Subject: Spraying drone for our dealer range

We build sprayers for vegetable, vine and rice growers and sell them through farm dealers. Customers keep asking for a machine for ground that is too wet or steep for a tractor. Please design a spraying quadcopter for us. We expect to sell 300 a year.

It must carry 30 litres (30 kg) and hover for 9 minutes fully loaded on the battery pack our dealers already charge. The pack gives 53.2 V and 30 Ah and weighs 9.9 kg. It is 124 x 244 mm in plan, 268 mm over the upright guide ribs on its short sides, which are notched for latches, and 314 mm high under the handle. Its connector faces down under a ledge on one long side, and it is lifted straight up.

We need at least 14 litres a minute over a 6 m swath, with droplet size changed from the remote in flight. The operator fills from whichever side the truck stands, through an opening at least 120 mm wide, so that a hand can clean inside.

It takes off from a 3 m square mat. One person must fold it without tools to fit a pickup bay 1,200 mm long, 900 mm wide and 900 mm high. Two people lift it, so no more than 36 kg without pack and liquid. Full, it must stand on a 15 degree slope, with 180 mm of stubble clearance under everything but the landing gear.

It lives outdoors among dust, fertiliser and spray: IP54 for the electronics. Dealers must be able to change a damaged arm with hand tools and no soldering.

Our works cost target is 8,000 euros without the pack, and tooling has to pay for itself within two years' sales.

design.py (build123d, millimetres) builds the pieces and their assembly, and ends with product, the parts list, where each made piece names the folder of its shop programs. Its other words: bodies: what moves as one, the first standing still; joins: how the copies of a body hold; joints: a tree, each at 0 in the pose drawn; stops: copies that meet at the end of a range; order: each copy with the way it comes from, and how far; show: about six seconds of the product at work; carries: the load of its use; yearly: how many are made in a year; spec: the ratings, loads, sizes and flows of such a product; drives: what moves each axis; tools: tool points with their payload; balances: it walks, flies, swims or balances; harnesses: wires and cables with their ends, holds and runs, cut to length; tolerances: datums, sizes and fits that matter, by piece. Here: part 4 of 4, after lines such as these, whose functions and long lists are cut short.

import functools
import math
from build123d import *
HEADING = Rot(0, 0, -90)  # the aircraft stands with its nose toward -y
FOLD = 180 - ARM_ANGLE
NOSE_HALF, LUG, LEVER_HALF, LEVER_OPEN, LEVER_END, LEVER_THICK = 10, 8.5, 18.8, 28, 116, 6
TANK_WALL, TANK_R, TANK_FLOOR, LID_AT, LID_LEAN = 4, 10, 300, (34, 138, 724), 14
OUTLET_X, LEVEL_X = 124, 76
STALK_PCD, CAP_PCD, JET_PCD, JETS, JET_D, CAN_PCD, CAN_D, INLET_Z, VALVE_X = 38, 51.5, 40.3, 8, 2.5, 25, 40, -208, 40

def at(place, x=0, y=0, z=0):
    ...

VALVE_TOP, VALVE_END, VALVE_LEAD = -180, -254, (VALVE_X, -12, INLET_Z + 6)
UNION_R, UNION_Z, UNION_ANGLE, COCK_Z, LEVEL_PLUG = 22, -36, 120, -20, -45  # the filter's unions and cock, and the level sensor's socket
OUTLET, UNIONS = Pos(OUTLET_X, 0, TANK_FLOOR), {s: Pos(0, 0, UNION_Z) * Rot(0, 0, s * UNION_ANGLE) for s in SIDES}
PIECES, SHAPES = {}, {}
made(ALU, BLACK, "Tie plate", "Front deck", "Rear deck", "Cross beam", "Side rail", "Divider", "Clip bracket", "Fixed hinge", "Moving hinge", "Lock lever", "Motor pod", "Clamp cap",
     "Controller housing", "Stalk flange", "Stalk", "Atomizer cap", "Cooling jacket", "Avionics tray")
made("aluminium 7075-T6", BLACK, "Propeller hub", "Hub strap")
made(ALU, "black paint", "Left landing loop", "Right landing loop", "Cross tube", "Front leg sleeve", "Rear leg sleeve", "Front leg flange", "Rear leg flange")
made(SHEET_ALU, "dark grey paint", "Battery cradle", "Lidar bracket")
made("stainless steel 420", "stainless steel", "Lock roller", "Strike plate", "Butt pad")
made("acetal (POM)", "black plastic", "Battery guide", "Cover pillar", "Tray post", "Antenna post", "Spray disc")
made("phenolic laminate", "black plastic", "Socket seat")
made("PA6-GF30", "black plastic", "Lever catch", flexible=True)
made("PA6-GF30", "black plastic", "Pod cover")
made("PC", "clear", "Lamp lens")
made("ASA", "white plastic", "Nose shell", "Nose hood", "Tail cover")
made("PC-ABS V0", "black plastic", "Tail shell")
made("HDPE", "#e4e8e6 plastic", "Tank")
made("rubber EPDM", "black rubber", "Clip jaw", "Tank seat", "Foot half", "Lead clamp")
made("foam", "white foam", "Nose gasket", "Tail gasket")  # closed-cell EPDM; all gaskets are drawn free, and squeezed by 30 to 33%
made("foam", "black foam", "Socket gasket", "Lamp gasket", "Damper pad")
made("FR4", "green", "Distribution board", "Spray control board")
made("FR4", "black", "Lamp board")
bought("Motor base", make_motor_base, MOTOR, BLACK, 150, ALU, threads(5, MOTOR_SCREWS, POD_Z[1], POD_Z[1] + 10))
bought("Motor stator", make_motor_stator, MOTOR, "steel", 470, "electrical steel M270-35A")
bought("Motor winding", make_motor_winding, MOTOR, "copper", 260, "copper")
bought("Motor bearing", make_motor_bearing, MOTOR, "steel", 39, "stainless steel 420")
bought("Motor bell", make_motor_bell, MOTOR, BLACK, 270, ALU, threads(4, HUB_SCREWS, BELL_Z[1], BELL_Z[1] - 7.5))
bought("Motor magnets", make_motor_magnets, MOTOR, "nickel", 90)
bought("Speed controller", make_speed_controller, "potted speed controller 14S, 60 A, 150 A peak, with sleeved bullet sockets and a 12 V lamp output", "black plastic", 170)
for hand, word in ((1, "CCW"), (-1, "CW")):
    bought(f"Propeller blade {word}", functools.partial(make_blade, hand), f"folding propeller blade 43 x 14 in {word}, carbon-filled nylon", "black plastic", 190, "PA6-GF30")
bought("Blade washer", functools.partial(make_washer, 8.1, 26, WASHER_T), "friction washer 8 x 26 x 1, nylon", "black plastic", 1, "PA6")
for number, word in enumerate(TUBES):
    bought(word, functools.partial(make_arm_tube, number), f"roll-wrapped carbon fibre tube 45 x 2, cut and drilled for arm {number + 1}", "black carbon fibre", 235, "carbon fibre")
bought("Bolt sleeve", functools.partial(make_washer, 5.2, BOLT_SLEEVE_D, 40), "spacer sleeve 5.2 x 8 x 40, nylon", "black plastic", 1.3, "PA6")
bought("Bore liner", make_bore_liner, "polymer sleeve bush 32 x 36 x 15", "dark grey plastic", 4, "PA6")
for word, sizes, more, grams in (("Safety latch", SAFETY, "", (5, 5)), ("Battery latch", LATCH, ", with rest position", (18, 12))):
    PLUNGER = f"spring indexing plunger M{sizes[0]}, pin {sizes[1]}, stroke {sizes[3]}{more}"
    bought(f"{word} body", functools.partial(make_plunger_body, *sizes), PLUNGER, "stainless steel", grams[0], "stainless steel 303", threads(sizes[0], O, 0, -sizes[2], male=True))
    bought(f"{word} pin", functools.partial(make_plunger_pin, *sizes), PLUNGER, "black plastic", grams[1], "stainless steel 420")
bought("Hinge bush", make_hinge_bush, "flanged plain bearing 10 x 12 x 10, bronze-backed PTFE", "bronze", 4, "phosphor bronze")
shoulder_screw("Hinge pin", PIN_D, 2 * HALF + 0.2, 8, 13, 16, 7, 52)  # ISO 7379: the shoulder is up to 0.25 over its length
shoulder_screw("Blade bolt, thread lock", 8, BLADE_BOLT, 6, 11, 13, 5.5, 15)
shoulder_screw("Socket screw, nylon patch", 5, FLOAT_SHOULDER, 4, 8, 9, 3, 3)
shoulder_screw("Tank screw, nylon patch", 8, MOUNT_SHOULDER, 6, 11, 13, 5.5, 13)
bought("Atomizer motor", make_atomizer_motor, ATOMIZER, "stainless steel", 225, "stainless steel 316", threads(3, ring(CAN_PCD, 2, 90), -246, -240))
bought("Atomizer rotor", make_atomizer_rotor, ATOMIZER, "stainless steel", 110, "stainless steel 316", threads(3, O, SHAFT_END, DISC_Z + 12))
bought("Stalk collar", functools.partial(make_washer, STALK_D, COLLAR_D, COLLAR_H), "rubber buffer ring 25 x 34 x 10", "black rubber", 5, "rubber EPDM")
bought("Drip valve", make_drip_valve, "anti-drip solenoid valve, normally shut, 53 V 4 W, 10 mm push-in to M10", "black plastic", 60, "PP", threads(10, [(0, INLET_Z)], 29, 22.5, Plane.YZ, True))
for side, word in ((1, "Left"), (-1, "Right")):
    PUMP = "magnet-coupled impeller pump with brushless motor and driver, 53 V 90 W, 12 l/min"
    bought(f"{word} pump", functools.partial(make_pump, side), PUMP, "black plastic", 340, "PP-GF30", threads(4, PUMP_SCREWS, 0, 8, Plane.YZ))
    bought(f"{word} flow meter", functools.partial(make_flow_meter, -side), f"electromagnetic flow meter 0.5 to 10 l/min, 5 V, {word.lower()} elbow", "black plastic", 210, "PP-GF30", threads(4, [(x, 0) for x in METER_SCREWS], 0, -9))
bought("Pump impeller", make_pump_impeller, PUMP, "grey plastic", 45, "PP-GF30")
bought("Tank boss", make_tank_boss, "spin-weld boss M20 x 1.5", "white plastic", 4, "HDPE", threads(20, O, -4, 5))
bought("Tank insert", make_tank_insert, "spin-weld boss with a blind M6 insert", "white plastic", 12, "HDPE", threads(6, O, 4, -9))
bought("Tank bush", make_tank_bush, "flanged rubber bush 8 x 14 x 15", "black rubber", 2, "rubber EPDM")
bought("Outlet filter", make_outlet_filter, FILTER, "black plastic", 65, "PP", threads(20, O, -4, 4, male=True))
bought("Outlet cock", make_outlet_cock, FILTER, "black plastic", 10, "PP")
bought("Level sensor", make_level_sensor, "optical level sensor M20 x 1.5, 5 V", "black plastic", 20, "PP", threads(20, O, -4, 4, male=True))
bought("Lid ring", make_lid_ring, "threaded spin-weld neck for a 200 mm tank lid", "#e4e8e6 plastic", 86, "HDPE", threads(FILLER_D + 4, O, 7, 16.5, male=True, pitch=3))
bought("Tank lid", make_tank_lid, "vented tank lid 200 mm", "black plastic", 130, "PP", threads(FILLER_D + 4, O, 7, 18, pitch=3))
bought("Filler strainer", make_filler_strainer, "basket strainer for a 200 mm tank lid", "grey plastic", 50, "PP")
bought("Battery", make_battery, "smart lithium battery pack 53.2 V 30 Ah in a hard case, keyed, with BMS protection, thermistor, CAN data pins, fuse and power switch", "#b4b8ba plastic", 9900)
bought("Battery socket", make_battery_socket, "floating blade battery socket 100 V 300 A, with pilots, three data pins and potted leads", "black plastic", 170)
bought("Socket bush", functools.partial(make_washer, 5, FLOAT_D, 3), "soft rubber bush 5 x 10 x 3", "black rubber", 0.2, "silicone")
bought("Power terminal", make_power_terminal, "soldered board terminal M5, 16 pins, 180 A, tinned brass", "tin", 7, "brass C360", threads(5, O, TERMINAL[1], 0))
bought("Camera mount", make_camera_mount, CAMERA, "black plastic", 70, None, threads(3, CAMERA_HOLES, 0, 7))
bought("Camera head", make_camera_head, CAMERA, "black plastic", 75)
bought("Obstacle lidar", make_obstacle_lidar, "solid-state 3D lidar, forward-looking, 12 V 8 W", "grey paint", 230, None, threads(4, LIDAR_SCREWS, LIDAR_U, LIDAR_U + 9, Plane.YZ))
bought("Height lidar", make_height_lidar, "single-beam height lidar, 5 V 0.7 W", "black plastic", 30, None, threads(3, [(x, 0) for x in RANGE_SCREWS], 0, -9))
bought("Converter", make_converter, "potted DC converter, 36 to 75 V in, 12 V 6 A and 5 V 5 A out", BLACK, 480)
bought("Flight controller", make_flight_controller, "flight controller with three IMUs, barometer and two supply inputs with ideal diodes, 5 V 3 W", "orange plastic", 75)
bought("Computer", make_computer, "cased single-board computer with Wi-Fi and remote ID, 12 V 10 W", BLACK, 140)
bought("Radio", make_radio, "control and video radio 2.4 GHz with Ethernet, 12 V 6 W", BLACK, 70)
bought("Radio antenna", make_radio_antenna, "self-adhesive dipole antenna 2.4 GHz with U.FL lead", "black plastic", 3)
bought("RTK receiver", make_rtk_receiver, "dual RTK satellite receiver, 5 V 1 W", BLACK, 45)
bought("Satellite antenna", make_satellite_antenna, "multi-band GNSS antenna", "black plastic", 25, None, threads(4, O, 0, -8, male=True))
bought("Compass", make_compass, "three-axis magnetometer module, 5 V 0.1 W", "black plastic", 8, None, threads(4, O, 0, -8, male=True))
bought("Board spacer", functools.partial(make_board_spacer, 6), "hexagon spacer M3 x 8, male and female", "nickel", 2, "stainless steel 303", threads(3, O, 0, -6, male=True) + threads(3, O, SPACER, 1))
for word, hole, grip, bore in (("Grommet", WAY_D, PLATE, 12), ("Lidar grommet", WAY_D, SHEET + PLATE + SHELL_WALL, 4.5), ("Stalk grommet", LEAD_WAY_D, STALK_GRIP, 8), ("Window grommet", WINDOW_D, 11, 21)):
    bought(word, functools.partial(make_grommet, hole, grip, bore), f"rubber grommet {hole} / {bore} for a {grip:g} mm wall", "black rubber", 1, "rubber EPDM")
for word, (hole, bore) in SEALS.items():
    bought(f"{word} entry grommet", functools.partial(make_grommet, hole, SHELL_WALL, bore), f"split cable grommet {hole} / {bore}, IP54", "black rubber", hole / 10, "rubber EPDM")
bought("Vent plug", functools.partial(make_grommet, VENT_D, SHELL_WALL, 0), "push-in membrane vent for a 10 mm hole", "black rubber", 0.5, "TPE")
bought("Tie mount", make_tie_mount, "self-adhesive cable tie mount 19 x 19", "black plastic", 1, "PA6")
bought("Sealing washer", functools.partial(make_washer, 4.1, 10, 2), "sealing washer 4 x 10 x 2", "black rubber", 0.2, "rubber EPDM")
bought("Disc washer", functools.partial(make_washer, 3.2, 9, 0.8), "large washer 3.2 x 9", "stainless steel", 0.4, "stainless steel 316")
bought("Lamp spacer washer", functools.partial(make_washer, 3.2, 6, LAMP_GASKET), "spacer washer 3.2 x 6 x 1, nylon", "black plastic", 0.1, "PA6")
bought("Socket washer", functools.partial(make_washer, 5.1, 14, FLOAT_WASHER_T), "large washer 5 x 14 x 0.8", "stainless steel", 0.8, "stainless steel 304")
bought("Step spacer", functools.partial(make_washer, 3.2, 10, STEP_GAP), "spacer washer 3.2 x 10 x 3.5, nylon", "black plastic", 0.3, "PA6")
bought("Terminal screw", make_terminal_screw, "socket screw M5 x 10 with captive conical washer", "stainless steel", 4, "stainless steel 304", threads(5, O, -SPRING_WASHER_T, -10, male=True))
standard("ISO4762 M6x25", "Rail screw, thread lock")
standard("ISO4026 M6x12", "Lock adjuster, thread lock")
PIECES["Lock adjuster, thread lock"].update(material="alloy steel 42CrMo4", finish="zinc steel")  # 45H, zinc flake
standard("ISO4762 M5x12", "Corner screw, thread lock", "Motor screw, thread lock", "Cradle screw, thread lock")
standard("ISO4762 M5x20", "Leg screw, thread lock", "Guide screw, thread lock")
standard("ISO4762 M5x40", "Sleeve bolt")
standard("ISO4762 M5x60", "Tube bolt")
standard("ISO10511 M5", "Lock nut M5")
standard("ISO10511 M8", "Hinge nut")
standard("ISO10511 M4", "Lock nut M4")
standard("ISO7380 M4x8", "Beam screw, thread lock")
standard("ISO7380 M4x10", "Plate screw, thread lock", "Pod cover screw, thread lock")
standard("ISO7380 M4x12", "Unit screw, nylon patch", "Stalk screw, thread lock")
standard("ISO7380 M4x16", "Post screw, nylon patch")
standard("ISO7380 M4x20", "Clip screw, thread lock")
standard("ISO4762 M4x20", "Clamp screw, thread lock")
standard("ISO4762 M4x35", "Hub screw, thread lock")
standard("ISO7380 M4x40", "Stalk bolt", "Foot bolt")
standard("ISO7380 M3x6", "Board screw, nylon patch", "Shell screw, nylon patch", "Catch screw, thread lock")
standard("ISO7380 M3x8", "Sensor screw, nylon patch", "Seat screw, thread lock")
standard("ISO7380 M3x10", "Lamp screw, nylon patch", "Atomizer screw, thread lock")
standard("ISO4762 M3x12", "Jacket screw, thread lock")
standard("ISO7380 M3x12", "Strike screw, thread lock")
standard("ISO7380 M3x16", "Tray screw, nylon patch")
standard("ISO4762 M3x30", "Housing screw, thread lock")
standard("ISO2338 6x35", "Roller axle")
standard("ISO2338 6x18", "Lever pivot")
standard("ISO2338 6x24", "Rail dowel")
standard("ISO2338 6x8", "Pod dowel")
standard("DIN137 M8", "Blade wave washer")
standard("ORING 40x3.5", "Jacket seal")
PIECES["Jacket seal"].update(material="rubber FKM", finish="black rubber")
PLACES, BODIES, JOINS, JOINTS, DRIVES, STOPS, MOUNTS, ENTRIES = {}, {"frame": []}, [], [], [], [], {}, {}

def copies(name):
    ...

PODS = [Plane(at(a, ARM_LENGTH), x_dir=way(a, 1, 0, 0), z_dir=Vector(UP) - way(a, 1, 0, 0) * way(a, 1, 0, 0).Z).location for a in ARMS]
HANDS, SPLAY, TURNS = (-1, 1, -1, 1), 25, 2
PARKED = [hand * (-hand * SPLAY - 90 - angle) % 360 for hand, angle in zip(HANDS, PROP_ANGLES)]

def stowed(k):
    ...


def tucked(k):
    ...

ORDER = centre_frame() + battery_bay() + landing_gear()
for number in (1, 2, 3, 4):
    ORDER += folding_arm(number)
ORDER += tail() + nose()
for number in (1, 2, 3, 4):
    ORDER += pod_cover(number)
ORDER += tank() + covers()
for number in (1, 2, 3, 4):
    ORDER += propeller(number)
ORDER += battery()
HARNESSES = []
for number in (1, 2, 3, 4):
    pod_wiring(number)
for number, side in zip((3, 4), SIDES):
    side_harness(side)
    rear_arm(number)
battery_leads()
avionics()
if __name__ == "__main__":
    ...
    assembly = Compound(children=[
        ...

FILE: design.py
        *copies("Socket gasket"),  # Socket gasket
        *copies("Lamp gasket"),  # Lamp gasket
        *copies("Damper pad"),  # Damper pad
        *copies("Distribution board"),  # Distribution board
        *copies("Spray control board"),  # Spray control board
        *copies("Lamp board"),  # Lamp board
        *copies("Motor base"),  # Motor base
        *copies("Motor stator"),  # Motor stator
        *copies("Motor winding"),  # Motor winding
        *copies("Motor bearing"),  # Motor bearing
        *copies("Motor bell"),  # Motor bell
        *copies("Motor magnets"),  # Motor magnets
        *copies("Speed controller"),  # Speed controller
        *copies("Propeller blade CCW"),  # Propeller blade CCW
        *copies("Propeller blade CW"),  # Propeller blade CW
        *copies("Blade washer"),  # Blade washer
        *copies("Arm tube front left"),  # Arm tube front left
        *copies("Arm tube front right"),  # Arm tube front right
        *copies("Arm tube rear right"),  # Arm tube rear right
        *copies("Arm tube rear left"),  # Arm tube rear left
        *copies("Bolt sleeve"),  # Bolt sleeve
        *copies("Bore liner"),  # Bore liner
        *copies("Safety latch body"),  # Safety latch body
        *copies("Safety latch pin"),  # Safety latch pin
        *copies("Battery latch body"),  # Battery latch body
        *copies("Battery latch pin"),  # Battery latch pin
        *copies("Hinge bush"),  # Hinge bush
        *copies("Hinge pin"),  # Hinge pin
        *copies("Blade bolt, thread lock"),  # Blade bolt, thread lock
        *copies("Socket screw, nylon patch"),  # Socket screw, nylon patch
        *copies("Tank screw, nylon patch"),  # Tank screw, nylon patch
        *copies("Atomizer motor"),  # Atomizer motor
        *copies("Atomizer rotor"),  # Atomizer rotor
        *copies("Stalk collar"),  # Stalk collar
        *copies("Drip valve"),  # Drip valve
        *copies("Left pump"),  # Left pump
        *copies("Left flow meter"),  # Left flow meter
        *copies("Right pump"),  # Right pump
        *copies("Right flow meter"),  # Right flow meter
        *copies("Pump impeller"),  # Pump impeller
        *copies("Tank boss"),  # Tank boss
        *copies("Tank insert"),  # Tank insert
        *copies("Tank bush"),  # Tank bush
        *copies("Outlet filter"),  # Outlet filter
        *copies("Outlet cock"),  # Outlet cock
        *copies("Level sensor"),  # Level sensor
        *copies("Lid ring"),  # Lid ring
        *copies("Tank lid"),  # Tank lid
        *copies("Filler strainer"),  # Filler strainer
        *copies("Battery"),  # Battery
        *copies("Battery socket"),  # Battery socket
        *copies("Socket bush"),  # Socket bush
        *copies("Power terminal"),  # Power terminal
        *copies("Camera mount"),  # Camera mount
        *copies("Camera head"),  # Camera head
        *copies("Obstacle lidar"),  # Obstacle lidar
        *copies("Height lidar"),  # Height lidar
        *copies("Converter"),  # Converter
        *copies("Flight controller"),  # Flight controller
        *copies("Computer"),  # Computer
        *copies("Radio"),  # Radio
        *copies("Radio antenna"),  # Radio antenna
        *copies("RTK receiver"),  # RTK receiver
        *copies("Satellite antenna"),  # Satellite antenna
        *copies("Compass"),  # Compass
        *copies("Board spacer"),  # Board spacer
        *copies("Grommet"),  # Grommet
        *copies("Lidar grommet"),  # Lidar grommet
        *copies("Stalk grommet"),  # Stalk grommet
        *copies("Window grommet"),  # Window grommet
        *copies("Large entry grommet"),  # Large entry grommet
        *copies("Medium entry grommet"),  # Medium entry grommet
        *copies("Small entry grommet"),  # Small entry grommet
        *copies("Vent plug"),  # Vent plug
        *copies("Tie mount"),  # Tie mount
        *copies("Sealing washer"),  # Sealing washer
        *copies("Disc washer"),  # Disc washer
        *copies("Lamp spacer washer"),  # Lamp spacer washer
        *copies("Socket washer"),  # Socket washer
        *copies("Step spacer"),  # Step spacer
        *copies("Terminal screw"),  # Terminal screw
        *copies("Rail screw, thread lock"),  # Rail screw, thread lock
        *copies("Lock adjuster, thread lock"),  # Lock adjuster, thread lock
        *copies("Corner screw, thread lock"),  # Corner screw, thread lock
        *copies("Motor screw, thread lock"),  # Motor screw, thread lock
        *copies("Cradle screw, thread lock"),  # Cradle screw, thread lock
        *copies("Leg screw, thread lock"),  # Leg screw, thread lock
        *copies("Guide screw, thread lock"),  # Guide screw, thread lock
        *copies("Sleeve bolt"),  # Sleeve bolt
        *copies("Tube bolt"),  # Tube bolt
        *copies("Lock nut M5"),  # Lock nut M5
        *copies("Hinge nut"),  # Hinge nut
        *copies("Lock nut M4"),  # Lock nut M4
        *copies("Beam screw, thread lock"),  # Beam screw, thread lock
        *copies("Plate screw, thread lock"),  # Plate screw, thread lock
        *copies("Pod cover screw, thread lock"),  # Pod cover screw, thread lock
        *copies("Unit screw, nylon patch"),  # Unit screw, nylon patch
        *copies("Stalk screw, thread lock"),  # Stalk screw, thread lock
        *copies("Post screw, nylon patch"),  # Post screw, nylon patch
        *copies("Clip screw, thread lock"),  # Clip screw, thread lock
        *copies("Clamp screw, thread lock"),  # Clamp screw, thread lock
        *copies("Hub screw, thread lock"),  # Hub screw, thread lock
        *copies("Stalk bolt"),  # Stalk bolt
        *copies("Foot bolt"),  # Foot bolt
        *copies("Board screw, nylon patch"),  # Board screw, nylon patch
        *copies("Shell screw, nylon patch"),  # Shell screw, nylon patch
        *copies("Catch screw, thread lock"),  # Catch screw, thread lock
        *copies("Sensor screw, nylon patch"),  # Sensor screw, nylon patch
        *copies("Seat screw, thread lock"),  # Seat screw, thread lock
        *copies("Lamp screw, nylon patch"),  # Lamp screw, nylon patch
        *copies("Atomizer screw, thread lock"),  # Atomizer screw, thread lock
        *copies("Jacket screw, thread lock"),  # Jacket screw, thread lock
        *copies("Strike screw, thread lock"),  # Strike screw, thread lock
        *copies("Tray screw, nylon patch"),  # Tray screw, nylon patch
        *copies("Housing screw, thread lock"),  # Housing screw, thread lock
        *copies("Roller axle"),  # Roller axle
        *copies("Lever pivot"),  # Lever pivot
        *copies("Rail dowel"),  # Rail dowel
        *copies("Pod dowel"),  # Pod dowel
        *copies("Blade wave washer"),  # Blade wave washer
        *copies("Jacket seal"),  # Jacket seal
    ])

FOUR = (1, 2, 3, 4)
# The liquid runs tank, cock, filter, pump, flow meter, arm hose, drip valve, jacket, eight jets, disc. With the valves switched open, the tank's head drives the air out of the pumps.
FLOWS = [{"of": "water", "bar": 1, "in": at(pod, VALVE_X, 0, VALVE_TOP - 2), "out": at(pod, JET_PCD / 2, 0, -251), "bore": 1.5} for pod in PODS[2:]]
FLOWS += [{"of": "water", "bar": 0.05, "in": at(OUTLET), "out": at(OUTLET * UNIONS[1], UNION_R - 3), "open": {"outlet cock": 0}, "shut": {"outlet cock": 90}, "bore": 6}]


def headed(words):
    """Turns every point and direction from the aircraft's frame into the product's."""
    if isinstance(words, dict):
        return {key: headed(value) for key, value in words.items()}
    if isinstance(words, (Vector, tuple)):
        return [round(value, 6) for value in at(HEADING, *words)]
    return [headed(value) for value in words] if isinstance(words, list) else words


product = {
    "name": "Agricultural spraying quadcopter drone, 30 litres",
    "yearly": 300,
    "pieces": PIECES,
    "bodies": BODIES,
    "joins": JOINS,
    "joints": headed(JOINTS),
    "stops": STOPS,
    "drives": DRIVES,
    "tools": headed([{"on": "Tank-1", "at": (LEVEL_X - 18, 0, TANK_FLOOR), "payload_kg": 30}]),
    "balances": True,
    "tolerances": {"together": [["Side rail", "Fixed hinge"]]},  # the dowels' holes get their last reaming in the screwed-up frame
    "harnesses": headed(HARNESSES),
    "order": headed(ORDER),
    "show": [
        {"light": True, "seconds": 0.4},
        {"move": {**{f"rotor {k}": 360 * TURNS + PARKED[k - 1] for k in FOUR}, **{f"{name} {k}": 360 * TURNS for name in ("disc", "pump") for k in (1, 2)}, "camera tilt": 90}, "seconds": 3, "steady": True},
        {"move": {joint: angle for k in FOUR for joint, angle in stowed(k).items()}, "seconds": 0.8},
        {"move": {f"lock {k}": LEVER_OPEN for k in FOUR}, "seconds": 0.4},
        {"move": {"fold 3": FOLD, "fold 4": FOLD}, "seconds": 1},
        {"move": {"fold 1": FOLD, "fold 2": FOLD}, "seconds": 1},
        {"move": {joint: angle for k in FOUR for joint, angle in tucked(k).items()}, "seconds": 0.5},
    ],
    "carries": [{"on": ["Tank-1"], "newtons": 300}],
    # Nose and tail are closed boxes with gaskets, entry grommets and vents; in the open, draining cross frames and pods lie only sealed units, insulated leads and hoses.
    "spec": {"grams": 41900, "volts": 53.2, "watts": 9000, "ip": 54, "run_hours": 0.15, "use": "outdoor", "rpm": 2400, "flows": headed(FLOWS)},
}
